We sell water-testing instruments from a catalogue to water utilities, colleges and environmental laboratories. They ask for a benchtop permanganate index analyzer: a gantry autosampler with sample racks that works through a batch unattended.

1. Volume: 100 a year.
2. Cups: the customers' own quartz cups, 50 mm across, 114 mm high, 200 mL. At least 45 loaded at once, in racks that lift out by hand.
3. Method: 100 mL of sample takes 5 mL of acid and 10 mL of permanganate, stirred. It stands 30 minutes in boiling water, whose level stays above the liquid in the cup. It then takes 10 mL of oxalate and is titrated hot with up to 10 mL of permanganate, to a colour end point.
4. Pace: 15 samples an hour once running. Boiling within 20 minutes of a cold start.
5. Handling payload 0.5 kg. A held cup must neither drop nor sink when power fails.
6. Racks are loaded from the front with no door in the way. No axis may press a hand with more than 140 N, the usual clamping limit. An emergency stop is in reach.
7. Reagents for a full load without refilling.
8. Steam, drips and leaks must stay away from the electrics.
9. Bench space 1,300 mm long, 900 mm deep and 750 mm high, including plugs, hose ends and all travel. At most 60 kg with racks, cups and empty bottles.
10. Supply: 230 V, 2,750 W in all, from bench sockets of 10 A each. It may use more than one.
11. Heaters, pumps and electronics are serviced without turning the instrument over.
12. Our shop does assembly, wiring, welding, sheet-metal work and machining. Outside suppliers cover castings, mouldings, extrusions, rubber, printed parts, gears, springs, forgings, circuit boards and coatings.

**Design reasoning**

**What one batch asks for**

1. *Places.* Fifteen cups an hour at 30 minutes each fill 7.5 bath places. I take nine, which gives 18 an hour before handling. A full cup weighs about 0.26 kg, half the payload. Acid, oxalate and the permanganate for dosing have a pump each, and the titrant a fourth. Fifty samples take at most 500 mL through any of them, so each pump gets a 1 L bottle.

2. *Move whole cups.* Pumping samples into fixed vessels would mean rinsing between samples, so the cup itself travels: rack, dosing, bath, dosing, titration, rack. A ring of 45 cups at 54 mm pitch is 45 × 54 / π = 773 mm across, or 823 mm over the cups. That leaves about 480 mm of bench length for all the rest. Two 5 × 5 racks hold 50 cups in a block about 550 × 296 mm.

**Reaching over open racks**

3. *Cantilever gantry.* A bridge needs a second rail at the front, in the steam and over the loading edge. I put both X rails behind a wall. A flat tongue reaches through a slot closed by a strip brush. A fixed front frame screens the arm.

4. *Beam.* The arm twists the beam, so its section is closed: a hollow 6063 extrusion, 116 × 44 mm. It weighs 1,390 mm² × 941 mm × 2.7 g/cm³ = 3.5 kg; milled from solid with the same outline it would be 9.7 kg. With I = 309,000 mm⁴, 8 kg at mid-span sags it 80 × 941³ / (48 × 68,900 × 309,000) = 0.07 mm. Sideways, 140 N would sway the two 8 mm uprights by over 1 mm, so a diagonal brace carries that thrust to the left upright's foot.

5. *Tongue.* It is 36 × 14 mm in an 18 mm slot, with 2 mm above and below. With 5 kg at the fingers its free 46 mm bends by 14,100 × 46 / (68,900 × 8,230) = 0.0011 rad, about 0.3 mm of droop at full reach. Teaching the places takes this up.

6. *Drives.* The mass allowances below include the payload.

| Axis | Needs | Drive gives | Guided by |
|---|---|---|---|
| X, 802 mm | 8 kg at 2 m/s²: 16 N plus seals | 200 W servo, 10 mm lead: 362 N | two 15 mm rails, four blocks |
| Y, 240 mm | 4 kg at 2 m/s²: 8 N plus seals | 100 W servo, 10 mm lead: 171 N | one miniature 15 mm rail, two blocks |
| Z, 159 mm | 2 kg lifted: 20 N | stepper, 4 mm lead: 119 N | one 12 mm rail |

   Paired bearings fix the X and Y screws at the driven end; the far end floats. Only 31 mm lies between the Y arm's root and the wall, so its 84 mm motor sits beside the arm and drives through a belt. Current limits hold X and Y to 140 N and Z to 80 N. Z has a power-off brake.

**Fingers between cups 4 mm apart**

7. *Gripper.* Four sleeved pins enter the diagonal gaps. Opened by 6 mm, they pass the cup and its neighbour with 5.5 mm to spare. A self-locking worm motor turns a 12 mm pinion between two racks: 0.28 N m / 12 mm = 23 N a jaw. The pins press at 45°, so the four normal forces total 66 N, and 0.5 kg needs a friction coefficient of only 0.08. A carried cup's foot passes 11 mm over the upper reagent arm.

**Boiling water at the right height**

8. *Bath.* Welded 316 sheet, 0.8 mm thick, holds 3.9 L. Two 1 kW elements heat it in 3.9 × 4.19 × 80 / 2 = 650 s plus losses. The water stands at 211 mm above the bench, the hot charge at 207 mm, and an overflow pipe takes the excess at 213 mm. A capillary cut-out's bulb is tied to an element, which runs dry first.

9. *Wells and reagent arms.* Four PP wells serve dosing. Four black aluminium wells have 30 W heaters, a lamp and a colour sensor. All eight have a magnetic stirrer, whose magnets turn 7 mm under the stir bar. Two arms bring the tubes and park over a waste trough. The longer arm is 7075-T6.

**Racks that find their place warm**

10. *Racks.* A 274 mm PP rack grows about 1.2 mm more than the aluminium deck over 35 K. Racks therefore stand 2.5 mm apart. One pin enters a round hole, the other a slot.

**Keeping water off the electrics**

11. *Zones.* A wall separates the wet module from the rear housing, and a partition separates pumps from electrics. Trays lie under the wells and the pumps. Y, Z and jaw rails are stainless, since they work over the bath.

12. *Supply and cables.* The heaters draw 2,000 / 230 = 8.7 A, so they have their own inlet. The rest uses a second. Moving cables run in a chain behind the beam and through the slot beside the tongue. Hoses drain to the rear.

**How 100 a year are made**

- Housing, trays, brackets: 5052 sheet, laser cut and folded, with bend reliefs. Aluminium keeps the mass down.
- Beam, Y arm, Z column: extruded, with the rail seats of beam and Y arm milled afterwards. X's seats and datum shoulder are cut in one set-up.
- Carriages and bearing blocks: milled 6061, seats bored from one side.
- Racks: PP sheet, milled and welded. Two hundred racks a year do not justify a mould this large.
- Bath: laser cut, folded, TIG welded, passivated.
- Z cap: printed in PA12, which allows its screw bosses without tooling.
- Bought: motors, screws, rails, bearings, pumps, heaters, drives, sensors and supply.

**Order of assembly**

1. Feet on the floor, then reagent stage, pump panel, partition and electrical plate.
2. X stage between its uprights, with its brace.
3. Housing slid over the tongue and reagent arms.
4. Y arm, column and gripper, built on the bench and bolted to the tongue.
5. Tray, wells and wet deck with its bath, plumbed while three sides are open.
6. Green case, rack deck, front frame, bottle niche.
7. Remaining cables, earth and stop tests, doors.
8. Bottles, racks, teaching and pump calibration.

Rear doors open to pumps and electrics, a side hatch to the heater terminals and cut-out.

**Check against the brief**

1. 100 a year: met; the only shaped tooling is three extrusion dies.
2. Cups: met, 50.
3. Method: missed in one respect. With nine cups in, the water stands 4 mm above the charge. Lifting one out drops it 6.7 mm until the next cup enters or the pump adds 0.14 L, which takes 1.4 minutes at 100 mL a minute. The bath's shelf must sit 5 mm lower: the charge is then at 202 mm and the water drops 6.7 × 78 / 73 = 7.2 mm, to 203.8 mm. The gripper must reach 5 mm deeper there, and the cut-out's capillary must be led clear of the shelf. The rest is to be tested.
4. Pace: to be tested. The bath allows 18 an hour. Five transfers of about 14 s leave time for titration, but slowing X and Y takes some of it, and one arm serves one titration cup at a time. Boiling takes 11 minutes before losses.
5. Payload and power failure: the grip is met by calculation; a wet grip and the hold of the Z brake are to be tested.
6. Front loading: met. Hand force: set at 140 N, to be measured, impact included. That leaves nothing for impact, and 8 kg at 250 mm/s can hit a hand with more than 140 N whatever the current limit. X and Y must be set to 100 N and slowed until the measured peak stays below 140 N, though transfers then take longer. The stop is on the right side, near the front corner.
7. Reagents: met, twice the need.
8. Steam and leaks: missed as drawn; the rest is to be tested. The reagent arms' slot has no brush, so some steam can enter the housing there, and one board hangs inside the wet module, beside the hoses. The slot needs a brush like the tongue's, and the board a drip-proof box with its leads entering from below. The wet tray holds 1.8 L, less than the bath, and relies on its leak sensor. It must take all 3.9 L. The bath's drain hose leaves it 29 mm of depth, so it must also grow 120 mm to the right, to 454 × 317 × 29 mm = 4.2 L, with the leads there lifted over its rim. The bottle niche cannot hold a full bottle; the excess runs outward over its sill. That can be acid, and it would run down the housing's side behind a tray. The sill needs an outward lip over a 1 L tray, in the 129 mm of bench length left.
9. Space: met, about 1,171 × 792 × 685 mm, or up to 1,300 mm long with the tray for the bottles, with the head's conduit pushed up at the top of Z. Mass: 46 kg specified; the pieces with racks, cups and empty bottles add up to an estimated 52 kg. Both pass; to be weighed.
10. Supply: 8.7 A on the larger inlet, met. Total estimated at 2,750 W, to be measured.
11. Service: met for bath heaters, pumps and most electronics. Missed for the power supply: its screws enter from the front of the electrical plate, which is itself screwed on from under the floor. The supply must go on a carrier screwed to the plate from the rear; its neighbours may have to move. A well heater comes out only after the bath, the wet deck and the wells' plate, which is to be tested. Removing the whole gantry means taking off head and housing, whose screws sit under the floor.

Other trade-offs: X travel ends 2 mm beyond the outermost cups, and the head passes the front frame at 2 to 2.5 mm, so both need careful setting. Leads of one kind fit each other's sockets and are checked at test.

I haven't drawn these seven changes into the model that follows; all of them must be in before I release it.

design.py (build123d, millimetres) builds the pieces and their assembly, and ends with product, the parts list, where each made piece names the folder of its shop programs. Its other words: bodies: what moves as one, the first standing still; joins: how the copies of a body hold; joints: a tree, each at 0 in the pose drawn; after: joints that move first; loose: taken away before the rest moves; couples: gears, screws, belts and cables; cables: drawn only; order: each copy with the way it comes from, and how far; show: about six seconds of the product at work; bends: pressed aside as the other moves; yearly: how many are made in a year; spec: the ratings, loads, sizes and flows of such a product; turn: leaves its place by turning; drives: what moves each axis; tools: tool points with their payload. Part 1 of 6:

FILE: design.py
"""Benchtop permanganate index analyzer: a cantilever gantry carries cups between two racks and a wet module.

Fixed pieces are drawn from the machine's datum (front left corner of the plinth, on the bench), the pieces of the
Y arm from the gripper's X, those of the head from the gripper's axis, and repeated pieces from their own middle.
"""
import math
from collections import namedtuple
from contextlib import contextmanager

from build123d import *


UP, DOWN, RIGHT, LEFT, REAR, FRONT = (0, 0, 1), (0, 0, -1), (1, 0, 0), (-1, 0, 0), (0, 1, 0), (0, -1, 0)
BOTH = (-1, 1)

# ---------------------------------------------------------------- fasteners and catalogue units
PITCH = {2: 0.4, 3: 0.5, 4: 0.7, 5: 0.8, 6: 0.75, 8: 1.25, 10: 1, 16: 1.5}  # M6, M10 and M16 are the fine threads of sensors and fittings
CLEARANCE = {2: 2.4, 3: 3.4, 4: 4.5, 5: 5.5}
COUNTERBORE = {3: 6, 4: 8, 5: 10}
CAP, BUTTON, SUNK = "ISO4762", "ISO7380", "ISO10642"
HEADS = {CAP: {2: (3.8, 2), 3: (5.5, 3), 4: (7, 4), 5: (8.5, 5)}, BUTTON: {3: (5.7, 1.65), 4: (7.6, 2.2), 5: (9.5, 2.75)}}
CLINCH = {3: (4.2, 6.3, 1.5), 4: (5.4, 7.9, 2)}  # hole, body, height
BEARINGS = {"6001": (12, 28, 8, 17.1), "6900": (10, 22, 6, 13.8), "608": (8, 22, 7, 12.5), "625": (5, 16, 5, 8.5)}  # bore, outside, width, inner ring
LEAD_IN, SHOULDER_STEP = 0.5, 4
RING_PROUD = 0.3  # a pair of bearings stands so far out of its seat, so that the cap bears on the outer ring
PRESS, BOND, FLOAT = 0.02, 0.03, 0.5  # an m6 dowel's hole is reamed so much under; a bonded seat's play; a journal's room in its tail bearing
SLIP = 0.03  # a dowel's play in the piece that comes off
BELT_SLACK, BELT_PULL = 3, 0.5  # a belt's motor slides so far in to fit the belt, and out to tension it
SEAL_T, SEAL_GAP = 1.5, 1.2  # sealing washers and the bath's gasket, free and squeezed
BUFFER, LUG_T, WASHER_T, CLIP_T, CLIP_W = 3, 1, 0.5, 1, 10
SLOW_ZONE = 12  # an end sensor is on from so far before its buffer, and the axis creeps there

Rail = namedtuple("Rail", "width height waist pitch m head sink top gap wide long steel along across thread deep")
RAIL_15 = Rail(15, 15, 11, 60, 4, 7.5, 5.3, 28, 4.3, 34, 61.4, 39.4, 26, 26, 4, 5)
MINI_15 = Rail(15, 10, 12.6, 40, 3, 6, 4.5, 16, 4, 32, 42.1, 26.7, 20, 25, 3, 4)
MINI_12 = Rail(12, 8, 10, 25, 3, 6, 4.5, 13, 3, 27, 45.4, 32.4, 20, 20, 3, 3.5)
MINI_9 = Rail(9, 6.5, 7.4, 40, 3, 6, 3.5, 10, 2, 20, 29, 18.9, 10, 15, 3, 3)
MINI_7 = Rail(7, 4.8, 5.8, 15, 2, 4.2, 2.3, 8, 1.5, 17, 22.5, 13.5, 8, 12, 2, 2.5)
Nut = namedtuple("Nut", "screw body length flange thick flats holes m")
NUT_16 = Nut(16, 28, 57, 48, 10, 40, [(a * 13.4, b * 13.4) for a in BOTH for b in BOTH], 5)
NUT_12 = Nut(12, 24, 40, 40, 10, 26, [(a * 13.9, b * 8) for a in BOTH for b in BOTH], 4)
NUT_8 = Nut(8, 10.2, 15, 22, 3.5, 22, [(a * 5.65, b * 5.65) for a in BOTH for b in BOTH], 3)
Motor = namedtuple("Motor", "side length holes m deep pilot boss shaft out")
SERVO_200 = Motor(60, 80, 49.5, 5, 7, 50, 3, 14, 30)  # bolt circle 70, plain holes
SERVO_100 = Motor(40, 84, 32.5, 4, 5, 30, 2.5, 8, 25)  # bolt circle 46, plain holes
STEPPER_Z = Motor(42.3, 88, 31, 3, 4.5, 22, 2, 5, 24)  # NEMA 17 with brake and encoder
STEPPER_ARM = Motor(42.3, 34, 31, 3, 4.5, 22, 2, 8, 287)  # NEMA 17, its shaft is the screw
Pulley = namedtuple("Pulley", "teeth outside flange hub face rim bore belt back")
SET_SCREW_WAYS = (RIGHT, REAR)
HTD_24 = Pulley(24, 22.16, 26, 7.5, 10.3, 1.2, 8, 9, 1.3)
GT2_20 = Pulley(20, 12.22, 16, 7, 7, 1, 5, 6, 0.7)

# ---------------------------------------------------------------- enclosure
LENGTH, WALL_Y, REAR_Y, TOP_Z, SHOULDER = 1090, 335, 672, 518, 40
FOOT_H, FLOOR_T, FLOOR_INSET = 20, 2.5, 3
FLOOR_Z = FOOT_H + FLOOR_T
SKIN, PANEL, FLANGE, SCREW_IN = 1.2, 1.5, 18, 10  # sheet gauges
HOOD_Y = REAR_Y - SKIN
FEET = [(32, 32), (32, 635), (535, 32), (490, 635), (985, -16), (1055, 635)]
FEET += [(x, 396) for x in (56, 490, 973)]  # under the gantry
LONG_SLOT, LONG_SLOT_Z, LONG_SLOT_H = (110, 980), 401, 18
SHORT_SLOT, SHORT_SLOT_Z, SHORT_SLOT_H = (576, 837), 268, 20
CANOPY_Y, CANOPY_Z, CANOPY_TOP, CANOPY_W, CANOPY_R = -60, 388, 463, 18, 15
LEG_Y, LEG_Z, LEG_R, LINER_R = 285, 256, 60, 15
SPLIT_X, PLINTH_Z, PLINTH_R, DECK_T, DECK_SKIN, DECK_EDGE = 571, 131, 18, 5, 1.5, 1.5
DECK_Z = PLINTH_Z + DECK_T
GREEN_Y, GREEN_Z, GREEN_R, WET_T = -55, 221, 20, 4
WET_Z = GREEN_Z + WET_T
VENT_PITCH, VENT_CHORD, VENT_SAG, VENT_W, VENT_Z = 35.5, 22, 3.5, 4, (43.5, 57)
PLINTH_VENTS, GREEN_VENTS = (47, 14), (653, 7)  # first x, count in a row
GRILLE, GRILLE_RINGS, GRILLE_SLOT, GRILLE_BAR = (971, 79), (14, 25, 36), 7, 4
FAN, FAN_T, FAN_HOLES = 80, 25, 71.5
DOOR_SPLIT, DOOR_FAN = 545, (400, 400)
PORT_Y, PORT_W, PORT_Z, INLET_Z, LINK_Z = 588.5, 57, (84, 227), (113, 156), 200
PLUG_L = 42
SWITCH_AT, SWITCH_HOLE = (60, 335), (28.5, 22)  # mains switch in the electrics door
HATCH, HATCH_AT, HATCH_LAP = (220, 130), (180, 130), 14  # service opening in the green case's right side
STOP_AT, STOP_STROKE = (20, 180), 4  # stop button at the green case's front right corner
WALL_WAYS = [(745, 70), (862, 60), (890, 70), (965, 70)]  # grommets for waste and refill, bath drain, signals, mains
DOOR_WAYS = [(900, 56), (862, 46)]  # waste and refill, bath drain
GROMMET = 20
POST_D = 12
DECK_POSTS = [(x, y) for x in (294, 553) for y in (165, 318)]
WET_POSTS = [(612, 322), (935, 322), (935, 175), (600, -22), (1030, -22)]  # the wet deck stands on them without its case

# ---------------------------------------------------------------- racks and cups
CUP_D, CUP_H, CUP_WALL, CUP_FLOOR, CUP_HOLE, CUP_PITCH = 50, 114, 1.25, 1.5, 51, 54
RACK_W, RACK_SPAN = 274, 276  # the width leaves a warm rack room to grow; the span lies between its walls
RACK_H, RACK_WALL, RACK_BASE, RACK_SHELF, RACK_FLOOR = 88, 10, 10, 6, 2
RACK_GROOVE = 2  # the walls' grooves locate base and shelves for welding
RACK_X, RACK_Y, SHELF_Z = (156, 432.5), 151, (44.5, 82)
HAND_SLOT, HAND_Z = (86, 23), 30
RACK_PINS, RACK_PIN_D, RACK_PIN_M, RACK_LEAD_IN = [(-CUP_PITCH / 2, s * 1.5 * CUP_PITCH) for s in BOTH], 6, 4, 2
RACK_PIN_HOLE, RACK_PIN_SLOT = RACK_PIN_D + 0.3, 9  # the front pin stands in a slot, along which a warm base grows
RACK_STOPS = [(s * 100, RACK_SPAN / 2 + RACK_WALL + RACK_PIN_D / 2 + 1) for s in BOTH]  # a rack slid in against them drops on its pins

GRIP_X, GRIP_Y = 170, 258
X_ENDS, Y_ENDS, Z_TRAVEL, JAW_TRAVEL = (46, 848), (40.5, 280.5), (-135, 24), (-3, 8)
GRIP_DEPTH, CARRY_LIFT = -128, 20  # a carried cup's foot passes 11 over the upper reagent arm
ARM, HEAD = Pos(GRIP_X, 0, 0), Pos(GRIP_X, GRIP_Y, 0)

# ---------------------------------------------------------------- X stage
BEAM_X, BEAM_Y, BEAM_W, BEAM_Z, TROUGH_Z, LAND_Z = (44, 985), 414, 116, 312, 336, 356
BEAM_WALL, TROUGH_W, TROUGH_T, LAND_T, BEAM_BOSS, DATUM_H = 2.5, 64, 5.5, 7, 9, 2
UPRIGHT_T, UPRIGHT_TOP, UPRIGHT_HEEL, UPRIGHT_BAR = 8, 398, 556, 18
BRACE_ENDS, BRACE_W, BRACE_T, BRACE_HOLES = ((40, 55), (360, 316.5)), 20, 4, 24  # a diagonal from the left upright's foot to the beam
X_RAILS, X_RAIL_L, X_BLOCKS, X_LEAD, X_SCREW_Z = 90, 935, (33, 97), 10, 361
DATUM_Y = BEAM_Y - (X_RAILS + RAIL_15.width) / 2  # the front rail lies against a milled shoulder
X_CARRIAGE, X_CARRIAGE_T = (1, 134), 10
X_CARRIAGE_Z = LAND_Z + RAIL_15.top
X_NUT_X, X_FIXED, X_HOUSING_W, CAP_T = (18, 38), (916, 936), 52, 2
X_CLAMP = X_FIXED[1] + RING_PROUD  # where cap and lock nut bear
X_SHOULDER = X_CLAMP - 2 * BEARINGS["6001"][2]
X_FLOAT = 2  # the long screw's room before its tail bearing
X_SEAT_Z, X_SEAT_R = TROUGH_Z - 1, 6  # the bearing block's seat, milled with those of the rails
SENSOR_PLATE = (30, 24, 4)
COUPLING_X, COUPLING_D, COUPLING_L = 947, 30, 32
TONGUE_X, TONGUE_Y, TONGUE_T = (90, 126), (225, 445), 14
TONGUE_Z = X_CARRIAGE_Z + X_CARRIAGE_T
CHAIN_END, CHAIN_WAY, CHAIN_RISE = (26, 22, 23), (16, 14), 13.5
SLOT_LANES, GUIDE_X, GUIDE_Y, TIE_H = (76, 85), (72, 88), 329, 14  # the cables pass the wall beside the tongue, tied to a guide
TRAY_X, TRAY_Z, TRAY_W, CHAIN_Y, CHAIN_FIXED, CHAIN_MOVING = (490, 960), 298, 66, 491, 515, 50
DUCT_X, DUCT_Y, DUCT = (470, 955), 523, (30, 25)

# ---------------------------------------------------------------- Y arm
ANGLE_X, ANGLE_Y, ANGLE_H, ANGLE_T = (90, 150), (-27, 304), 54, 7
ANGLE_Z = TONGUE_Z + TONGUE_T
ANGLE_FACE, ANGLE_TOP = ANGLE_X[1] - ANGLE_T, ANGLE_Z + ANGLE_H
Y_SCREW_X, Y_AXIS_Z, Y_LEAD, Y_CENTRES = 105, 439, 10, 72
Y_FIXED, Y_HOUSING_W, Y_TIP_T, Y_MOTOR_T, Y_PULLEY_Y = (283, 300), 30, 10, 5, 310
Y_CLAMP = Y_FIXED[1] + RING_PROUD
Y_SHOULDER = Y_CLAMP - 2 * BEARINGS["6900"][2]
Y_CARRIAGE_Y, Y_CARRIAGE_L, Y_CARRIAGE_H, Y_WEB, Y_PLATE, Y_BLOCK_PITCH = -22, 85, 44, 14, 6, 42.9
Y_GUARD_Y, Y_GUARD_H, ARM_BOX, NUT_PLATE_T = 332.7, 47, (118, 110), 2.5

# ---------------------------------------------------------------- Z column
COLUMN_X, COLUMN_Y, COLUMN_W, COLUMN_Z = (40, 82), -7, 44, (310, 597)
COLUMN_BACK, COLUMN_SIDE, COLUMN_LIP, FLUTE = 6, 3, 7, (4, 0.8)
Z_FOOT_T, Z_TOP_T, Z_CAP_H, Z_CAP_WALL = 7, 8, 21, 2
Z_COVER_X, Z_COVER_Y, Z_COVER_Z, Z_COVER_SLOT = (COLUMN_X[0] - SKIN, 86), (-80, 18), 400, (56, 492, 18, 7)
Z_SCREW_X, Z_LEAD, Z_CENTRES, Z_MOTOR_X = 51, 4, 50, 61.5
Z_MOTOR_Y = COLUMN_Y - math.sqrt(Z_CENTRES**2 - (Z_MOTOR_X - Z_SCREW_X) ** 2)
Z_RAIL_Z, Z_RAIL_L, Z_STOP_D, Z_BUFFER, SLIDER_Z, SLIDER_W, SLIDER_H = 432.5, 225, 5, (8, 9), 490, 28, 56
HEAD_CABLE, HEAD_CABLE_Z, OIL_HOLE = 9, 340, (60, 317)
COLUMN_FACE = COLUMN_X[1] - COLUMN_BACK
SHELF_HEAD_Z, JUNCTION = 467, (126, -61, 36, 46, 18)  # the head's junction box

# ---------------------------------------------------------------- gripper
BOX_X, BOX_Y, BOX_Z = (-26, 34), (-70, 34), (410, 548)
GRIP_DECK_Z, GRIP_T, GRIP_BEND, GLAND_AT, GLAND_M = 417, 4, 5, (4, -53), 16
MODULE, PINION_TEETH, PINION_FACE, PINION_L, PINION_HUB, RACK_GAPS = 0.5, 24, 6, 12.5, 10.5, 7
PINION_R = MODULE * PINION_TEETH / 2
JAW_T, JAW_OUT, JAW_TAIL, JAW_BAR, JAW_RAIL_X, JAW_RAIL_Y, JAW_RAIL_L, JAW_BLOCK_Y = 6, 24, 11, 8, 15.5, 7, 38, 3
JAW_R, JAW_STOP_D, PINION_BORE, PINION_FLAT, PINION_SCREW_Z = 2.5, 2.5, 6, 2.5, 9.5
JAW_Z = GRIP_DECK_Z - MINI_7.top - JAW_T
FINGER_X, FINGER_Y, FINGER_D, FINGER_L, FINGER_Z, SLEEVE = 19.8, 21, 4, 45, 363, (6, 22)

# ---------------------------------------------------------------- reagent arms
ARM_ENDS, ARM_X, ARM_W, ARM_T, ARM_Z, ARM_RISE = (588, 825), (588, 590), 16, 6, 261, 8  # titration, dosing
STAGE_X, STAGE_Y, STAGE_T, STAGE_END_T, STAGE_END_H = (570.5, 842.5), (355, 460), 5, 8, 46
STAGE_Z = GREEN_Z + STAGE_T
ARM_RAIL_Y, ARM_SCREW_OFF, ARM_SCREW_Z, ARM_LEAD, ARM_BOLT_Y = (369, 417), 19, 248.5, 8, 29.5
ARM_CARRIAGE_X, ARM_CARRIAGE_Y, TIP_L, TIP_T, TUBE_GROOVE = (-10, 14.5), (-12, 34), 24, 2.5, (9, 2.5)
GROOVE_ENDS, GROOVE_R = (-17, ARM_CARRIAGE_Y[1] + 6), 2.5
TUBE, TUBE_OUT, TUBE_BANDS = 1.6, 4, ([-60], [-125, -190])
OUTLETS = [(-3, -1.5), (-1, 1.5), (1, -1.5), (3, 1.5)]
STAGE_POSTS = [(x, y + ARM_SCREW_OFF) for x in (600, 815) for y in ARM_RAIL_Y]
TUBE_CLIP, TUBE_LOOP_Z = 4, 130  # the tubes hang in loops from clips at mid travel

# ---------------------------------------------------------------- wet module
ROW_Y, STATION_X = (264, 194), [642 + 61 * k for k in range(4)]  # titration row, dosing row
STATION_Z, STATION_T, STATION_PLATE = 121, 3, (604, 915, 154, 313)
WELL_Z = STATION_Z + STATION_T
WELL_D, WELL_H, WELL_FLOOR, WELL_RECESS, WELL_BOLTS, PORT_HEIGHT, PORT_TURN = 58, 93.5, 11.5, (26, 7), 21, 54, 45
HUB_D, HUB_T, HUB_Z, HUB_BORE, MAGNET_D, MAGNET_R = 22, 5, 125, 2, 6, 6.5
STATION_POSTS = [(616, 305), (764, 305), (906, 305), (672, 162), (794, 162), (906, 162)]
STANDPIPE_AT, STANDPIPE_D, STANDPIPE_BORE, STANDPIPE_FLOOR, STANDPIPE_VENT = (885, 229), 30, 24, 24, 8
WELL_GASKET, WELL_GASKET_T = (610, 904, 162, 296), 6
WATER_Z, OVERFLOW_Z, REFILL_Z, REFILL_D = 211, 213, 142, 3.2  # a cup's hot charge of 115 mL stands at 207
LEVEL_Z = WATER_Z - 4  # the standpipe's cold water stands lower than the boiling bath
BARB_M, BARB_THREAD, BARB_BORE, BARB_TAIL, REFILL_TAIL = 10, 12, 6, 20, 12
WASTE_X, WASTE_Y, WASTE_W, WASTE_H, WASTE_FLOOR = 590, (172, 286), 26, 30, 12
BATH_X, BATH_Y, BATH_Z, BATH_T, BATH_SHELF_Z = (594, 884), (10, 140), 105, 0.8, 138
BATH_OPENING, RIM, RIM_T = (591.5, 897, 8, 142), (578, 912, -4, 154), 1.2  # the deck's opening passes the bath's studs
RIM_Z = WET_Z + SEAL_GAP
RIM_SCREWS = [(x, y) for x in (585, 905) for y in (30, 120)] + [(x, 2) for x in (625, 745, 865)] + [(x, 148) for x in (625, 745, 840)]  # the last one keys the lid
BATH_PLACES = [(622 + 56 * k, 45) for k in range(5)] + [(650 + 56 * k, 105) for k in range(4)]
HEATER_Y, HEATER_Z, HEATER_LEGS, HEATER_L = (43, 107), 120, 40, 240
PROBE_AT, CAPILLARY_AT, BATH_EARTH, BATH_OUTLET, FOAM_T = (83, 180), (75, 135), (52, 195), (868, 45), 6
STUD_WASHER = (12, 6.4, 1.6)  # round the earth stud's flange, for its lug to bear on
BULB_X, BULB_D, BULB_TIES, HEATER_D = (700, 825), 4, (720, 805), 8.5
TERMINAL_X, TERMINAL_Y, TERMINAL_Z, TERMINAL_STUDS, CUTOUT_AT = 956, (4, 146), (100, 150), [(35, 161), (115, 161)], (75, 126)
DRAIN_AT, DRAIN_D, DRAIN_BORE, DRAIN_SEAT, DRAIN_H, DRAIN_M, ELBOW = (862, 107), 24, 18, 12, 24, 16, (13, 34)
OVERFLOW_BORE, OVERFLOW_PLAY, OVERFLOW_PLUG, O_RING, O_GROOVE = 12, 0.1, 15, (15, 1.5), (15.5, 2, 5)  # the groove's root, width and height on the pipe
LEAD_WAYS = [(x + s * 30.5, y) for x in STATION_X for s, y in ((1, 229), (-1, 292))]
DRIP_TRAY, DRIP_H, LEAK_AT = (591, 927, -5, 314), 18, (900, 20)
LEAK_D, LEAK_H = 30, 10
WET_BOARD_AT, WET_BOARD = (1006, 150), (120, 100)
WET_BOARD_HOLES = [(a * 55, b * 45) for a in BOTH for b in BOTH]
WET_SOCKETS = {"wet module": (-22, -34), "wet sensors": (26, -34), "probe": (8, 22), "fan": (20, 22), "level": (34, 22), "leak": (48, 22),
               **{f"stirrer {k + 1}": (-42 + 12 * k, 36) for k in range(8)}, **{f"lamp {k + 1}": (-45 + 12 * k, 22) for k in range(4)},
               **{f"heater {k + 1}": (-45 + 17 * k, -14) for k in range(4)}, **{f"colour {k + 1}": (3 + 14 * k, 2) for k in range(4)}}

# ---------------------------------------------------------------- electrics and pumps
PLATE_X, PLATE_Y, PLATE_TOP, PARTITION_X = (60, 520), 500, 294, 525
PLATE_FACE = PLATE_Y + PANEL
PSU_AT, PSU, BOARD_AT, BOARD, BOARD_T, STANDOFF = (404, 92), (225, 124, 35), (410, 225), (200, 125), 1.6, 10
BOARD_HOLES = [(a * 95, b * 57.5) for a in BOTH for b in BOTH] + [(0, b * 57.5) for b in BOTH]
SOCKETS = {"24 V": (80, -53), "z supply": (60, -53), "pumps": (36, -53), "link": (14, -53), "wet module": (-26, -52), "wet sensors": (-56, -52),
           "door fan": (-80, -53), "heater relay": (91, -32), "z pulse": (91, -15), "x pulse": (91, 5), "y pulse": (91, 25), "contactor": (91, 42),
           "reagents": (-91, -24), "stop": (-91, -3), "x end": (-91, 15), "x home": (78, 53), "head": (48, 53), "titration home": (20, 53),
           "dosing home": (-18, 53), "titration motor": (-45, 53), "dosing motor": (-72, 53)}
SERVO_DRIVES, STEP_DRIVE_AT, SSR_AT, FILTER_AT = [(222, 215), (268, 215)], (225, 88), (130, 150), (125, 85)
EARTH_AT, EARTH_BAR, EARTH_WAYS, EARTH_PITCH = (76, 140), (9, 110, 9), 12, 7
DIN_AT, DIN_L, BREAKERS, CONTACTOR_X = (133, 240), 120, (101, 121), 153
PUMP_X, PUMP_Y, PUMP_TRAY = (548, 846), 605, (548, 846, 608, 652)
PUMP_FACE = PUMP_Y + PANEL
SYRINGES = [(582 + 56 * k, 205) for k in range(4)]  # acid, permanganate and oxalate for the dosing arm; the last is the burette
PERISTALTIC = [(812, 185)]  # refills the bath
TUBE_WAYS, PARTITION_WAYS = [(812, 272), (812, 110)], [(548, 55), (548, 100)]
TRIM_L, TRIM, TRIM_X, TRIM_Y = 220, (5, 8, 2), 402, 470  # edge trim: width, height, what stands over the edge; its middle on plate and partition

# ---------------------------------------------------------------- reagent niche in the hood's right side
NICHE_X, NICHE_Y, NICHE_Z, NICHE_SILL, NICHE_FLANGE, NICHE_WAY = 998, (360, 650), (40, 290), 28, 16, (1043, 610)
BOTTLE, BOTTLE_NECK, BOTTLE_H = (84, 70, 180), 34, 200  # 1 L: twice what fifty samples take
BOTTLES = [(1043, sum(NICHE_Y) / 2 + 71.5 * (k - 1.5)) for k in range(4)]
BOTTLE_Z = NICHE_Z[0] + SKIN


# ================================================================ features used by many pieces
LOW, HIGH = (Align.CENTER, Align.CENTER, Align.MIN), (Align.CENTER, Align.CENTER, Align.MAX)
FLIP = Rot(180, 0, 0)


def seat(point, way=UP, x=None):
    """A place whose z points along way."""
    return Location(Plane(origin=point, x_dir=x or (REAR if way[0] else RIGHT), z_dir=way))


def square(side, middle=(0, 0), other=None):
    return [(middle[0] + a * side / 2, middle[1] + b * (other or side) / 2) for a in BOTH for b in BOTH]


def on_x(x, points):
    return [(x, y, z) for y, z in points]


def on_y(y, points):
    return [(x, y, z) for x, z in points]


def on_z(z, points):
    return [(x, y, z) for x, y in points]


def face_y(y):
    return Plane.XZ.offset(-y)


class Screws(namedtuple("Screws", "head m length grip seats")):
    """A set of like screws. A seat is the face under a head; grip is what the screw passes before its thread holds."""

    def at(self, *places):
        return self._replace(seats=[p * s for p in places for s in self.seats])

    def below(self, depth):
        return [s * Pos(0, 0, -depth) for s in self.seats]

    def some(self, which):
        return self._replace(seats=self.seats[which])


def screws(head, m, length, grip, way, points):
    return Screws(head, m, length, grip, [seat(p, way) for p in points])


def block(x, y, z, mode=Mode.ADD):
    with Locations((sum(x) / 2, sum(y) / 2, sum(z) / 2)):
        Box(abs(x[1] - x[0]), abs(y[1] - y[0]), abs(z[1] - z[0]), mode=mode)


def boss(seats, d, height):
    with Locations(*seats):
        Cylinder(d / 2, height, align=LOW)


def bore(seats, d, depth, lead_in=0):
    with Locations(*seats):
        Cylinder(d / 2, depth, align=HIGH, mode=Mode.SUBTRACT)
        if lead_in:
            Cone(d / 2, d / 2 + lead_in, lead_in, align=HIGH, mode=Mode.SUBTRACT)


def bearing_seat(mouths, size, through, count=1):
    """A seat with its lead-in, and a shoulder for the outer ring. A pair is clamped by its cap; a single one is bonded."""
    _, outside, width, _ = BEARINGS[size]
    bore(mouths, outside + BOND * (count == 1), count * width - RING_PROUD * (count > 1), LEAD_IN)
    bore(mouths, outside - SHOULDER_STEP, through)


def clear(*sets, rise=0):
    """Clearance holes, countersunk for sunk heads, counterbored by rise."""
    for s in sets:
        d = CLEARANCE[s.m]
        bore(s.seats, d, s.grip, (2.24 * s.m - d) / 2 if s.head == SUNK else 0)
        if rise:
            bore(s.below(-rise), COUNTERBORE[s.m], rise)


def tapped(*sets, through=0):
    for s in sets:
        depth = through or s.length - s.grip + 1.6 * PITCH[s.m]
        bore(s.below(s.grip), s.m, depth)
        if not through:
            bore(s.below(s.grip), s.m - PITCH[s.m], depth + 2 * PITCH[s.m])


def clinched(t, *sets):
    """Holes for self-clinching nuts in a sheet."""
    for s in sets:
        bore(s.below(s.grip), CLINCH[s.m][0], t)


def earth_hole(sheet):
    at, t = EARTHS[sheet]
    bore([at], 4, t)


def outline(plane, points, radius=0):
    with BuildSketch(plane) as sketch:
        Polygon(*points, align=None)
        if radius:
            fillet(sketch.vertices(), radius)
    return sketch.sketch


def windows(plane, middles, w, h, radius):
    with BuildSketch(plane) as sketch:
        with Locations(*middles):
            if 2 * radius < min(w, h):
                RectangleRounded(w, h, radius)
            else:
                SlotOverall(max(w, h), min(w, h), rotation=0 if w > h else 90)
    return sketch.sketch


def area(z, sides, radius):
    """A level rectangle between (left, right, front, rear)."""
    x0, x1, y0, y1 = sides
    return windows(Plane.XY.offset(z), [((x0 + x1) / 2, (y0 + y1) / 2)], x1 - x0, y1 - y0, radius)


def belt_slots(plane, middles, d, toward):
    """A motor's holes, drawn out along x or y of the plane so that it can slide toward its screw."""
    shift, more = (BELT_SLACK - BELT_PULL) / 2, BELT_SLACK + BELT_PULL
    return windows(plane, [(x + toward[0] * shift, y + toward[1] * shift) for x, y in middles], d + more * abs(toward[0]), d + more * abs(toward[1]), d / 2)


def cut(sketch, depth, way):
    extrude(sketch, amount=depth, dir=way, mode=Mode.SUBTRACT)


def strip(plane, points, radius, t):
    """The section of a sheet that follows points, turning left by right angles of that outside radius."""
    ways = [(Vector(b) - Vector(a)).normalized() for a, b in zip(points, points[1:])]
    inward = [Vector(-w.Y, w.X) * t for w in ways]
    inner = [Vector(p) + sum(inward[max(k - 1, 0):k + 1], Vector()) for k, p in enumerate(points)]
    with BuildSketch(plane) as sketch:
        with BuildLine():
            FilletPolyline(*points, radius=radius)
            FilletPolyline(*inner, radius=radius - t)
            Line(points[0], inner[0])
            Line(points[-1], inner[-1])
        make_face()
    return sketch.sketch


def flange(a, b, out, up, reach=FLANGE, t=SKIN, radius=None):
    """Folds a flange off a sheet's edge, with a relief at each end. a to b is the outside corner, the sheet runs
    toward it along out, and the flange stands along up."""
    a, b = Vector(a), Vector(b)
    if (b - a).cross(Vector(out)).dot(Vector(up)) < 0:
        a, b = b, a
    plane, length, r = Plane(origin=a, x_dir=out, z_dir=b - a), (b - a).length, (radius or t) + t
    with Locations(plane.location * Pos(0, 0, length / 2)):
        Box(r, t, length, align=(Align.MAX, Align.MIN, Align.CENTER), mode=Mode.SUBTRACT)
    with Locations(plane.location * Pos(0, 0, -t / 2), plane.location * Pos(0, 0, length + t / 2)):
        Box(r + t, t, t, align=(Align.MAX, Align.MIN, Align.CENTER), mode=Mode.SUBTRACT)
    with BuildSketch(plane) as section:
        with Locations((-r, r)):
            Circle(r)
            Circle(r - t, mode=Mode.SUBTRACT)
        Rectangle(r, r, align=(Align.MAX, Align.MIN), mode=Mode.INTERSECT)
        with Locations((0, r)):
            Rectangle(t, reach - r, align=(Align.MAX, Align.MIN))
    extrude(section.sketch, amount=length, dir=plane.z_dir)


def turned(*points):
    """Revolves a half section of (radius, z) about z."""
    revolve(outline(Plane.XZ, points), Axis.Z)


def shaft(*steps, ends=0.4):
    """A stepped shaft of (diameter, from, to), chamfered at both ends."""
    side = [(d / 2, z) for d, *span in steps for z in span]
    (r0, z0), (r1, z1) = side[0], side[-1]
    turned((0, z0), (r0 - ends, z0), (r0, z0 + ends), *side[1:-1], (r1, z1 - ends), (r1 - ends, z1), (0, z1))


def hexagon(z, flats, height):
    with BuildSketch(Plane.XY.offset(z)) as sketch:
        RegularPolygon(flats / 2, 6, major_radius=False)
    extrude(sketch.sketch, amount=height, dir=UP)


def rail_holes(rail, length):
    count = int((length - 8) // rail.pitch) + 1
    return [((k - (count - 1) / 2) * rail.pitch, 0) for k in range(count)]


def rail_screws(rail, rail_length, length):
    grip = rail.height - rail.sink
    return screws(CAP, rail.m, length, grip, UP, on_z(grip, rail_holes(rail, rail_length)))


def block_screws(rail, length, grip):
    return screws(CAP, rail.thread, length, grip, UP, on_z(rail.top + grip, square(rail.along, other=rail.across)))


def nut_screws(nut, length):
    return screws(CAP, nut.m, length, nut.thick, DOWN, on_z(-nut.thick, nut.holes))


def motor_screws(motor, head, length, grip):
    return screws(head, motor.m, length, grip, UP, on_z(grip, square(motor.holes)))


def flange_screws(motor, at, length, grip):
    """Screws through the plain holes of a servo's flange, driven from beside its body."""
    return motor_screws(motor, CAP, length, 0)._replace(grip=grip).at(at * Pos(0, 0, -motor.deep) * FLIP)


def from_below(points, m=4, length=8, grip=FLOOR_T):
    return screws(BUTTON, m, length, grip, DOWN, on_z(FOOT_H, points))


def clip_axis(d):
    """Where a P-clip holds its cable, from the screw on the face that it lies on."""
    return 0, d / 2 + 6, d / 2 + CLIP_T


# ================================================================ where the units sit, and the screws that hold them
SIDES = (SCREW_IN, LENGTH - SCREW_IN)
HOOD_FIX = from_below([(x, y) for x in SIDES for y in (375, 485, 595)])
WALL_FIX = from_below([(x, WALL_Y + SCREW_IN) for x in (120, 400, 680, 930)])
PLINTH_FIX = from_below([(SCREW_IN, y) for y in (80, 300)] + [(x, SCREW_IN) for x in (90, 294, 490)])
GREEN_FIX = from_below([(x, y) for x in (SPLIT_X + SCREW_IN, SIDES[1]) for y in (0, 290)] + [(x, GREEN_Y + SCREW_IN) for x in (640, 850, 1045)])
CASE_FIX = screws(BUTTON, 4, 8, SKIN, REAR, on_y(WALL_Y + SKIN, [(SIDES[1], z) for z in (95, 140, 185)]))  # ties the green case to the housing
HATCH_FIX = screws(BUTTON, 4, 8, SKIN, RIGHT, on_x(LENGTH + SKIN, square(HATCH[0] + HATCH_LAP, HATCH_AT, HATCH[1] - 30)))
NICHE_FIX = [screws(BUTTON, 4, 8, SKIN, RIGHT, on_x(LENGTH + SKIN, [(y + s * 9, z) for z in (NICHE_Z[0] + 25, NICHE_Z[1] - 25)])) for y, s in zip(NICHE_Y, BOTH)]
DOOR_EDGES = [screws(BUTTON, 4, 8, SKIN, REAR, on_y(REAR_Y, [(x, z) for z in (70, 250, 455)] + [(u, TOP_Z - SCREW_IN) for u in top]))
              for x, top in zip(SIDES, ((150, 400), (690, 940)))]
DOOR_MIDDLES = [screws(BUTTON, 4, 8, SKIN, REAR, on_y(REAR_Y, [(DOOR_SPLIT + s * 9, z) for z in (70, 260, 450)])) for s in BOTH]
CANOPY_FIX = [screws(BUTTON, 4, 8, SKIN, REAR, on_y(WALL_Y + SKIN, [(x, z) for z in (275, 340, 400, 438)])) for x in SIDES]
DECK_FIX = screws(SUNK, 4, 10, DECK_T, UP, on_z(DECK_Z, [(SCREW_IN, y) for y in (60, 300)] + [(x, SCREW_IN) for x in (70, 294, 540)]))
WET_FIX = screws(SUNK, 4, 10, WET_T, UP, on_z(WET_Z, [(SPLIT_X + SCREW_IN, y) for y in (-18, 161)] + [(SIDES[1], y) for y in (0, 300)]
                                                + [(x, GREEN_Y + SCREW_IN) for x in (640, 850, 1045)]))
POST_FEET = [from_below(points, length=12) for points in (DECK_POSTS, WET_POSTS, STAGE_POSTS)] + [from_below(STATION_POSTS, 4, 12, FLOOR_T + SKIN)]
DECK_POST_FIX = screws(SUNK, 4, 12, DECK_T, UP, on_z(DECK_Z, DECK_POSTS))
WET_POST_FIX = screws(SUNK, 4, 12, WET_T, UP, on_z(WET_Z, WET_POSTS))
STAGE_POST_FIX = screws(SUNK, 4, 12, STAGE_T, UP, on_z(STAGE_Z, STAGE_POSTS))
STATION_POST_FIX = screws(BUTTON, 4, 12, STATION_T, UP, on_z(WELL_Z, STATION_POSTS))
PORT_FIX = screws(BUTTON, 3, 6, PANEL, LEFT, on_x(-PANEL, square(PORT_W - 11, (PORT_Y, sum(PORT_Z) / 2), PORT_Z[1] - PORT_Z[0] - 11)))
INLETS = [seat((-PANEL, PORT_Y, z), LEFT, FRONT) for z in INLET_Z]
EARTHS = {"Floor": (Pos(90, 560, FLOOR_Z), FLOOR_T), "Hood": (seat((SCREW_IN, HOOD_Y - SKIN, 165), FRONT), SKIN),
          "Electrics door": (seat((90, HOOD_Y, 120), FRONT), SKIN), "Pump door": (seat((600, HOOD_Y, 310), FRONT), SKIN),
          "Green case": (seat((LENGTH - SKIN, 30, 110), LEFT), SKIN), "Partition": (seat((PARTITION_X, 620, 250), LEFT), SKIN),
          "Connector panel": (seat((0, PORT_Y + 14, 180), RIGHT, UP), PANEL)}  # studs on faces that are masked from the paint
INLET_FIX = screws(BUTTON, 3, 8, 3, UP, [(s * 20, 0, 3) for s in BOTH]).at(*INLETS)
FANS = [seat((GRILLE[0], GREEN_Y + SKIN, GRILLE[1]), REAR), seat((DOOR_FAN[0], HOOD_Y, DOOR_FAN[1]), FRONT)]
FAN_STUDS = [[fan * Pos(x, y, -SKIN) for x, y in square(FAN_HOLES)] for fan in FANS]

UPRIGHT_X = (BEAM_X[0] - UPRIGHT_T, BEAM_X[1])
UPRIGHT_FEET = [from_below([(x + UPRIGHT_T / 2, y) for y in (366, 426, 486, 546)], 4, 12) for x in UPRIGHT_X]
BEAM_PORTS = [(BEAM_Y + s * (BEAM_W / 2 - 4.5), z) for s in BOTH for z in (BEAM_Z + 4.5, LAND_Z - 4.5)]
BEAM_FIX = [screws(CAP, 4, 20, UPRIGHT_T, way, on_x(x, BEAM_PORTS)) for x, way in ((UPRIGHT_X[0], LEFT), (UPRIGHT_X[1] + UPRIGHT_T, RIGHT))]
BEAM_DOWELS = [[seat((x, BEAM_Y + s * 40, LAND_Z - LAND_T / 2), way) for s in BOTH] for x, way in zip(BEAM_X, (LEFT, RIGHT))]
(BRACE_X, BRACE_Z), (KNEE_X, KNEE_Z) = BRACE_ENDS
BRACE_FIX = [screws(CAP, 4, 12, BRACE_T, FRONT, on_y(BEAM_Y - BEAM_W / 2 - BRACE_T, points))
             for points in ([(BRACE_X, BRACE_Z + s * BRACE_HOLES / 2) for s in BOTH], [(KNEE_X + s * BRACE_HOLES / 2, KNEE_Z) for s in BOTH])]
X_RAIL_AT = [Pos(sum(BEAM_X) / 2, BEAM_Y + s * X_RAILS / 2, LAND_Z) for s in BOTH]
X_RAIL_FIX = rail_screws(RAIL_15, X_RAIL_L, 16).at(*X_RAIL_AT)
X_BLOCK_AT = [Pos(x, BEAM_Y + s * X_RAILS / 2, LAND_Z) for s in BOTH for x in X_BLOCKS]
X_BLOCK_FIX = block_screws(RAIL_15, 10, 5.5).at(*X_BLOCK_AT)
X_AXIS = seat((0, BEAM_Y, X_SCREW_Z), RIGHT)
X_NUT_AT = X_AXIS * Pos(0, 0, X_NUT_X[0])
X_NUT_FIX = nut_screws(NUT_16, 20).at(X_NUT_AT)
X_BRACKET_FIX = screws(CAP, 5, 12, 4.5, UP, [(sum(X_NUT_X) / 2, BEAM_Y + s * 21, X_CARRIAGE_Z + 4.5) for s in BOTH])
X_HOUSING_TOP = X_CARRIAGE_Z - 3
X_HOUSING_FIX = screws(CAP, 4, 45, 40.5, UP, on_z(X_SEAT_Z + 40.5, square(10, (sum(X_FIXED) / 2, BEAM_Y), 40)))
X_SEAT = (X_FIXED[0] - X_SEAT_R - 1, X_FIXED[1] + X_SEAT_R + 1, *[BEAM_Y + s * (X_HOUSING_W + 2 * SLIP) / 2 for s in BOTH])
X_CAP_FIX = screws(BUTTON, 3, 8, CAP_T + RING_PROUD, UP, on_z(X_CLAMP + CAP_T, square(26))).at(X_AXIS)
COUPLING_AT = X_AXIS * Pos(0, 0, COUPLING_X)
COUPLING_FIX = screws(CAP, 3, 10, 4.5, REAR, [(10.5, 4, z) for z in (5.5, COUPLING_L - 5.5)])
X_MOTOR_AT = seat((UPRIGHT_X[1] + UPRIGHT_T, BEAM_Y, X_SCREW_Z), LEFT)
X_MOTOR_FIX = flange_screws(SERVO_200, X_MOTOR_AT, 14, SERVO_200.deep)
X_STOP_Z = X_CARRIAGE_Z + X_CARRIAGE_T / 2
X_BUFFERS = [seat((x, BEAM_Y + s * 45, X_STOP_Z), way) for x, way in zip(BEAM_X, (LEFT, RIGHT)) for s in BOTH]
SENSOR_PLATES = [Pos(x, BEAM_Y + s * X_RAILS / 2, UPRIGHT_TOP) * Rot(0, 0, turn) for x, s, turn in zip(BEAM_X, BOTH, (0, 180))]
SENSOR_PLATE_FIX = screws(CAP, 3, 10, SENSOR_PLATE[2], UP, [(-UPRIGHT_T / 2, s * 7, SENSOR_PLATE[2]) for s in BOTH])
X_SENSOR_AT, X_SENSOR_REACH = seat((BUFFER + SLOW_ZONE, 0, TONGUE_Z + 1 - UPRIGHT_TOP), DOWN), UPRIGHT_TOP + SENSOR_PLATE[2] - TONGUE_Z - 1
X_SENSORS = [plate * X_SENSOR_AT for plate in SENSOR_PLATES]  # the carriage runs in under them
TONGUE_DOWELS, ANGLE_DOWELS = ([seat((sum(TONGUE_X) / 2, y, z)) for y in ys] for ys, z in (((366, 438), TONGUE_Z), ((232, 274), ANGLE_Z)))
TONGUE_FIX = screws(CAP, 5, 16, 7.5, UP, on_z(TONGUE_Z + 7.5, square(20, (sum(TONGUE_X) / 2, BEAM_Y), 38)))
TRAY_FIX = screws(BUTTON, 4, 8, PANEL, REAR, on_y(BEAM_Y + BEAM_W / 2, [(x, BEAM_Z + 4.5) for x in (560, 745, 930)]))
TRAY_FIX = TRAY_FIX.at(Pos(0, PANEL, 0))
CHAIN_ENDS = [Pos(CHAIN_FIXED, CHAIN_Y, TRAY_Z + PANEL), Pos(CHAIN_MOVING, CHAIN_Y, TONGUE_Z + PANEL)]
CHAIN_FIX = [screws(BUTTON, 3, 6, PANEL, DOWN, [(s * 8, 0, -PANEL) for s in BOTH]).at(end) for end in CHAIN_ENDS]
TIE_AT = Pos(sum(GUIDE_X) / 2, WALL_Y + 10, TONGUE_Z + TIE_H / 2)
CHAIN_PLATE_FIX = screws(BUTTON, 4, 8, PANEL, UP, on_z(TONGUE_Z + PANEL, [(CHAIN_MOVING + 10, BEAM_Y + y) for y in (20, 45)]))

ANGLE_FIX = screws(CAP, 4, 16, 9.5, DOWN, on_z(ANGLE_Z - 9.5, square(22, (sum(TONGUE_X) / 2, 255), 40)))
Y_RAIL_L = ANGLE_Y[1] - ANGLE_Y[0] - 2 * BUFFER
Y_RAIL_AT = seat((ANGLE_FACE, sum(ANGLE_Y) / 2, Y_AXIS_Z), LEFT)
Y_RAIL_FIX = rail_screws(MINI_15, Y_RAIL_L, 12).at(Y_RAIL_AT)
Y_BLOCK_AT = [seat((ANGLE_FACE, Y_CARRIAGE_Y + s * Y_BLOCK_PITCH / 2, Y_AXIS_Z), LEFT) for s in BOTH]
Y_BLOCK_FIX = block_screws(MINI_15, 6, 3).at(*Y_BLOCK_AT)
Y_AXIS = seat((Y_SCREW_X, 0, Y_AXIS_Z), REAR, UP)
Y_NUT_AT = Y_AXIS * Pos(0, 0, Y_CARRIAGE_Y - Y_WEB / 2)
Y_NUT_FIX = nut_screws(NUT_12, 20).at(Y_NUT_AT)
Y_HOUSING_FIX = screws(SUNK, 4, 14, ANGLE_T, DOWN, on_z(ANGLE_Z, [(Y_SCREW_X + s * 9, Y_FIXED[0] + 5) for s in BOTH]))
Y_CAP_FIX = screws(BUTTON, 3, 8, CAP_T + RING_PROUD, UP, on_z(Y_CLAMP + CAP_T, square(22))).at(Y_AXIS)
ANGLE_MID = ANGLE_FACE + ANGLE_T / 2
Y_TIP_FIX = screws(SUNK, 3, 16, Y_TIP_T, FRONT, on_y(ANGLE_Y[0] - Y_TIP_T, [(ANGLE_MID, 424), (ANGLE_MID, 455), (122, ANGLE_Z + ANGLE_T / 2)]))
Y_PLATE_FIX = screws(SUNK, 3, 12, Y_MOTOR_T, REAR, on_y(ANGLE_Y[1] + Y_MOTOR_T, [(ANGLE_MID, z) for z in (422, 439, 456)]))
Y_MOTOR_AT = Pos(Y_CENTRES, 0, 0) * Y_AXIS * Pos(0, 0, ANGLE_Y[1])
Y_MOTOR_FIX = flange_screws(SERVO_100, Y_MOTOR_AT, 14, SERVO_100.deep + Y_MOTOR_T)
Y_GUARD_FIX = screws(BUTTON, 3, 6, SKIN, DOWN, on_z(ANGLE_Z + ANGLE_T - SKIN, [(Y_SCREW_X + Y_CENTRES + s * 7, ANGLE_Y[1] + Y_MOTOR_T / 2) for s in BOTH]))
Y_BUFFERS = [seat((134, y, Y_AXIS_Z + 13), way) for y, way in zip(ANGLE_Y, (FRONT, REAR))]
Y_STEEL = (Y_BLOCK_PITCH + MINI_15.steel) / 2  # each sensor sees the steel of the nearer block, and still does at the buffer
Y_SENSORS = [seat((ANGLE_FACE - 3, Y_ENDS[0] + Y_CARRIAGE_Y - Y_STEEL + SLOW_ZONE, Y_AXIS_Z - 12), LEFT),
             seat((ANGLE_FACE - 10, Y_ENDS[1] + Y_CARRIAGE_Y + Y_STEEL - SLOW_ZONE, Y_AXIS_Z - MINI_15.wide / 2 - 1), UP)]
Y_SENSOR_REACH = [ANGLE_T + 3, Y_SENSORS[1].position.Z - ANGLE_Z]
ARM_BOX_AT = Pos(*ARM_BOX, ANGLE_Z) * FLIP
ARM_BOX_FIX = screws(SUNK, 3, 12, ANGLE_T, DOWN, [(s * 8, 0, -ANGLE_T) for s in BOTH]).at(ARM_BOX_AT)
Y_COVER_FIX = screws(BUTTON, 3, 6, SKIN, RIGHT, on_x(ANGLE_X[1] + SKIN, [(y, ANGLE_TOP - 10) for y in (10, 100, 185)]))

COLUMN_FIX = screws(SUNK, 3, 12, COLUMN_BACK, LEFT, on_x(COLUMN_FACE, square(22, (COLUMN_Y, Y_AXIS_Z), 36)))
COLUMN_PORTS = [(x, COLUMN_Y + s * (COLUMN_W - COLUMN_LIP) / 2) for x in (COLUMN_X[0] + COLUMN_LIP / 2, COLUMN_X[1] - 3.5) for s in BOTH]
Z_PLATE_TOP = COLUMN_Z[1] + Z_TOP_T
Z_FOOT_FIX = screws(SUNK, 3, 14, Z_FOOT_T, DOWN, on_z(COLUMN_Z[0] - Z_FOOT_T, COLUMN_PORTS))

Z_TOP_FIX = screws(SUNK, 3, 16, Z_TOP_T, UP, on_z(Z_PLATE_TOP, COLUMN_PORTS))
Z_RAIL_AT, Z_BLOCK_AT = (seat((COLUMN_FACE, COLUMN_Y, z), LEFT, UP) for z in (Z_RAIL_Z, SLIDER_Z))
Z_RAIL_FIX = rail_screws(MINI_12, Z_RAIL_L, 8).at(Z_RAIL_AT)
Z_BLOCK_FIX = block_screws(MINI_12, 10, 7).at(Z_BLOCK_AT)
Z_AXIS = Pos(Z_SCREW_X, COLUMN_Y, 0)
Z_NUT_AT = Z_AXIS * Pos(0, 0, SLIDER_Z + SLIDER_H / 2) * FLIP
Z_NUT_FIX = nut_screws(NUT_8, 10).at(Z_NUT_AT)
Z_MOTOR_AT = Pos(Z_MOTOR_X, Z_MOTOR_Y, COLUMN_Z[1])
Z_MOTOR_FIX = motor_screws(STEPPER_Z, CAP, 8, 4.5).at(Z_MOTOR_AT)
Z_CAP_CORNERS = [(x - s * 3.5, Z_COVER_Y[0] + 3.5) for x, s in zip(Z_COVER_X, BOTH)]
Z_CAP_FIX = screws(CAP, 3, 20, 15, UP, on_z(Z_PLATE_TOP + 15, Z_CAP_CORNERS + [(68, 9)]))
Z_COVER_FIX = screws(BUTTON, 3, 5, SKIN, LEFT, on_x(Z_COVER_X[0], [(COLUMN_PORTS[0][1], 420)] + [(y, 565) for _, y in COLUMN_PORTS[:2]]))
Z_STOPS = [seat((COLUMN_X[1], COLUMN_Y + 10.5, SLIDER_Z + end + s * (MINI_12.long + Z_BUFFER[0]) / 2), LEFT) for s, end in zip(BOTH, Z_TRAVEL)]
Z_SENSORS = [seat((56, COLUMN_Y + SLIDER_W / 2 + 1, z), FRONT) for z in (SLIDER_Z + SLIDER_H / 2 + Z_TRAVEL[1] - SLOW_ZONE, 373)]  # the lower is on from where the fingers meet the cups
COLUMN_FRONT = COLUMN_Y - COLUMN_W / 2
OIL_PLUG = screws(BUTTON, 3, 4, 0, FRONT, on_y(COLUMN_FRONT, [OIL_HOLE]))
HEAD_CLIP_AT = seat((COLUMN_X[1] - 3.5, COLUMN_FRONT, HEAD_CABLE_Z + clip_axis(HEAD_CABLE)[1]), FRONT, LEFT)
CLIP_FIX = screws(BUTTON, 3, 6, 2 * CLIP_T, UP, [(0, 0, 2 * CLIP_T)])
HEAD_SHELF_FIX = screws(BUTTON, 3, 6, PANEL, RIGHT, on_x(COLUMN_X[1] + PANEL, [(COLUMN_Y + s * 13, 488) for s in BOTH]))
HEAD_WAY = seat((Z_COVER_X[1], JUNCTION[1] + 2, SHELF_HEAD_Z + 11), LEFT)
JUNCTION_AT = Pos(*JUNCTION[:2], SHELF_HEAD_Z + PANEL)
JUNCTION_FIX = screws(BUTTON, 3, 6, PANEL, DOWN, [(s * 8, 0, -PANEL) for s in BOTH]).at(JUNCTION_AT)

GRIP_FIX = screws(CAP, 4, 12, GRIP_T, LEFT, on_x(BOX_X[1] - GRIP_T, [(COLUMN_Y + s * 9, SLIDER_Z + z) for s in BOTH for z in (0, -21)]))
WORM_AT = seat((0, 0, GRIP_DECK_Z + GRIP_T), DOWN, REAR)
WORM_HOLES = square(33, (-8.5, 0), 18)
WORM_FIX = screws(SUNK, 3, 8, GRIP_T, UP, on_z(GRIP_T, WORM_HOLES)).at(WORM_AT)
PINION_AT, PINION_SCREW = Pos(0, 0, JAW_Z + 0.5), seat((0, PINION_FLAT + 3, PINION_SCREW_Z), REAR)
JAWS = [Rot(0, 0, 0), Rot(0, 0, 180)]
JAW_RAIL_AT, JAW_BLOCK_AT = (seat((-JAW_RAIL_X, y, GRIP_DECK_Z), DOWN, REAR) for y in (JAW_RAIL_Y, JAW_BLOCK_Y))
JAW_RAIL_FIX = rail_screws(MINI_7, JAW_RAIL_L, 6).at(*[jaw * JAW_RAIL_AT for jaw in JAWS])
JAW_FIX = block_screws(MINI_7, 8, JAW_T).at(JAW_BLOCK_AT)
JAW_STOP = seat((-21.3, JAW_BLOCK_Y + MINI_7.long / 2 + JAW_TRAVEL[1] + JAW_STOP_D / 2, GRIP_DECK_Z + GRIP_T))
BOX_FIX = screws(BUTTON, 3, 5, SKIN, UP, on_z(BOX_Z[1], [(4, y) for y in (-20, 18)]))

ARM_RAIL_L = STAGE_X[1] - STAGE_X[0] - 2 * BUFFER
ARM_RAIL_AT = [Pos(sum(STAGE_X) / 2, y, STAGE_Z) for y in ARM_RAIL_Y]
ARM_RAIL_FIX = rail_screws(MINI_9, ARM_RAIL_L, 8).at(*ARM_RAIL_AT)
ARM_AT = [Pos(x, y, STAGE_Z) for x, y in zip(ARM_X, ARM_RAIL_Y)]
ARM_SEAT = ARM_Z - STAGE_Z
ARM_BLOCK_FIX = block_screws(MINI_9, 8, 5.5)
ARM_NUT_AT = seat((ARM_CARRIAGE_X[0], ARM_SCREW_OFF, ARM_SCREW_Z - STAGE_Z), RIGHT)
ARM_NUT_FIX = nut_screws(NUT_8, 8).at(ARM_NUT_AT)
ARM_FIX = [screws(SUNK, 3, length, grip, UP, [(0, y, ARM_SEAT + grip) for y in (0, ARM_BOLT_Y)])
           for length, grip in ((12, ARM_T), (16, ARM_RISE + ARM_T - TUBE_GROOVE[1]))]
TIP_AT = [Pos(0, row - rail, ARM_SEAT + rise - TIP_T) for row, rail, rise in zip(ROW_Y, ARM_RAIL_Y, (0, ARM_RISE))]
TIP_FIX = screws(SUNK, 2, 6, TIP_T, DOWN, [(s * 4, -8.5, 0) for s in BOTH])
ARM_MOTOR_AT = [seat((STAGE_X[1] + STAGE_END_T, y + ARM_SCREW_OFF, ARM_SCREW_Z), LEFT) for y in ARM_RAIL_Y]
ARM_MOTOR_FIX = motor_screws(STEPPER_ARM, SUNK, 12, STAGE_END_T).at(*ARM_MOTOR_AT)
STAGE_END_FIX = [screws(BUTTON, 4, 12, STAGE_T, DOWN, [(x + s * STAGE_END_T / 2, y + ARM_SCREW_OFF, GREEN_Z) for y in ARM_RAIL_Y]) for x, s in zip(STAGE_X, BOTH)]
ARM_BUFFERS = [seat(point, way) for y in ARM_RAIL_Y for point, way in (((STAGE_X[0], y, STAGE_Z + 6), LEFT), ((STAGE_X[1], y - 4, 250), RIGHT))]
ARM_SENSORS = [seat((ARM_ENDS[0] + ARM_CARRIAGE_X[0] - 1, y - 4, 250), RIGHT) for y in ARM_RAIL_Y]
TUBE_CLIPS = [seat((sum(ARM_ENDS) / 2, y - s * 4.5, GREEN_Z), DOWN, (-s, 0, 0)) for y, s in zip(STAGE_Y, BOTH)]

WELLS = [[Pos(x, y, WELL_Z) * Rot(0, 0, -PORT_TURN) for x in STATION_X] for y in ROW_Y]
WELL_FIX = screws(BUTTON, 3, 10, STATION_T, DOWN, [(0, s * WELL_BOLTS, -STATION_T) for s in BOTH])
STANDPIPE_PLACE = Pos(*STANDPIPE_AT, WELL_Z)
STANDPIPE_FIX = screws(BUTTON, 3, 10, STATION_T, DOWN, [(0, s * 11.5, -STATION_T) for s in BOTH])
REFILL_AT = seat((0, STANDPIPE_D / 2, REFILL_Z - WELL_Z), REAR)
STIRRER_FIX = screws(SUNK, 2, 5, STATION_T, UP, [(s * 8.5, 0, 0) for s in BOTH])
LAMP_AT, COLOUR_AT = (seat((s * WELL_D / 2, 0, PORT_HEIGHT), (s, 0, 0)) for s in (1, -1))
WASTE_FIX = screws(SUNK, 3, 12, WET_T, UP, on_z(WET_Z, [(WASTE_X, WASTE_Y[0] + 5), (WASTE_X, WASTE_Y[1] - 5)]))
BATH_FIX = screws(BUTTON, 3, 6, RIM_T + SEAL_GAP, UP, on_z(RIM_Z + RIM_T, RIM_SCREWS))
BATH_END = BATH_X[1] + BATH_T
BATH_EARTH_AT = seat((BATH_END, *BATH_EARTH), RIGHT) * Rot(0, 0, 180)
BATH_LUG_AT = BATH_EARTH_AT * Pos(0, 0, STUD_WASHER[2])
TERMINAL_STUD_AT = [seat(p, RIGHT) for p in on_x(BATH_END, TERMINAL_STUDS)]
CUTOUT_PLACE, CUTOUT_HOLES = seat((TERMINAL_X - SKIN, *CUTOUT_AT), RIGHT), [(s * 14, 0) for s in BOTH]
CUTOUT_FIX = screws(BUTTON, 4, 6, SKIN, UP, on_z(SKIN, CUTOUT_HOLES)).at(CUTOUT_PLACE)
BULB_Y, BULB_Z = HEATER_Y[0] + HEATER_LEGS / 2, HEATER_Z + (HEATER_D + BULB_D) / 2
DRAIN_PLACE = Pos(*DRAIN_AT, BATH_Z)
OVERFLOW_PLACE = DRAIN_PLACE * Pos(0, 0, -DRAIN_SEAT)
WET_BOARD_PLACE = seat((WET_BOARD_AT[0], WALL_Y + SKIN - STANDOFF, WET_BOARD_AT[1]), FRONT)
WET_BOARD_FIX = screws(BUTTON, 3, 6, BOARD_T, UP, on_z(BOARD_T, WET_BOARD_HOLES)).at(WET_BOARD_PLACE)
HEATERS = [seat((BATH_X[1], y, HEATER_Z), LEFT) for y in HEATER_Y]
PROBE_PLACE, CAPILLARY_PLACE = (seat((BATH_END, *at), LEFT) for at in (PROBE_AT, CAPILLARY_AT))
HEATER_GLANDS = [heater * Pos(s * HEATER_LEGS / 2, 0, 0) for heater in HEATERS for s in BOTH]


def on_plate(middle, y=PLATE_FACE):
    """A unit on a panel that faces the rear, its x along the machine's -x and its y up."""
    return seat((middle[0], y, middle[1]), REAR, LEFT)


def tab_screws(holes, grip, m=4, length=8):
    return screws(BUTTON, m, length, grip, UP, on_z(grip, holes))


PLATE_FEET = from_below([(x, PLATE_FACE - SCREW_IN) for x in (100, 290, 480)])
PARTITION_FEET = from_below([(PARTITION_X + SCREW_IN, y) for y in (385, 510, 630)])
PUMP_FEET = from_below([(x, PUMP_FACE - SCREW_IN) for x in (590, 700, 810)])
PSU_HOLES = square(150, other=50)
PSU_FIX = screws(BUTTON, 4, 5, PANEL, DOWN, on_z(-PANEL, PSU_HOLES)).at(on_plate(PSU_AT))
BOARD_PLACE = on_plate(BOARD_AT, PLATE_Y + STANDOFF)
BOARD_FIX = tab_screws(BOARD_HOLES, BOARD_T, 3, 6).at(BOARD_PLACE)
SERVO_TABS, STEP_TABS, SSR_TABS, FILTER_TABS, DIN_TABS = ([(s * x, s * y) for s in BOTH] for x, y in ((0, 70), (55, 0), (23.8, 0), (32, 0), (52, 0)))
UNIT_FIX = [tab_screws(SERVO_TABS, 3).at(*map(on_plate, SERVO_DRIVES)), tab_screws(STEP_TABS, 3).at(on_plate(STEP_DRIVE_AT)),
            tab_screws(SSR_TABS, 3).at(on_plate(SSR_AT)), tab_screws(FILTER_TABS, 2).at(on_plate(FILTER_AT)),
            tab_screws(DIN_TABS, 1, length=6).at(on_plate(DIN_AT))]
EARTH_TABS = [(0, s * (EARTH_BAR[1] / 2 - 6)) for s in BOTH]
EARTH_FIX = tab_screws(EARTH_TABS, EARTH_BAR[2] + WASHER_T, length=16).at(on_plate(EARTH_AT))  # the plate is masked bare under the bar
SYRINGE_TABS, ROLLER_TABS = [(0, s * 66) for s in BOTH], [(s * 18, s * 28) for s in BOTH]
PUMP_FIX = [tab_screws(tabs, 3, 3).at(*[on_plate(p, PUMP_FACE) for p in places]) for tabs, places in ((SYRINGE_TABS, SYRINGES), (ROLLER_TABS, PERISTALTIC))]
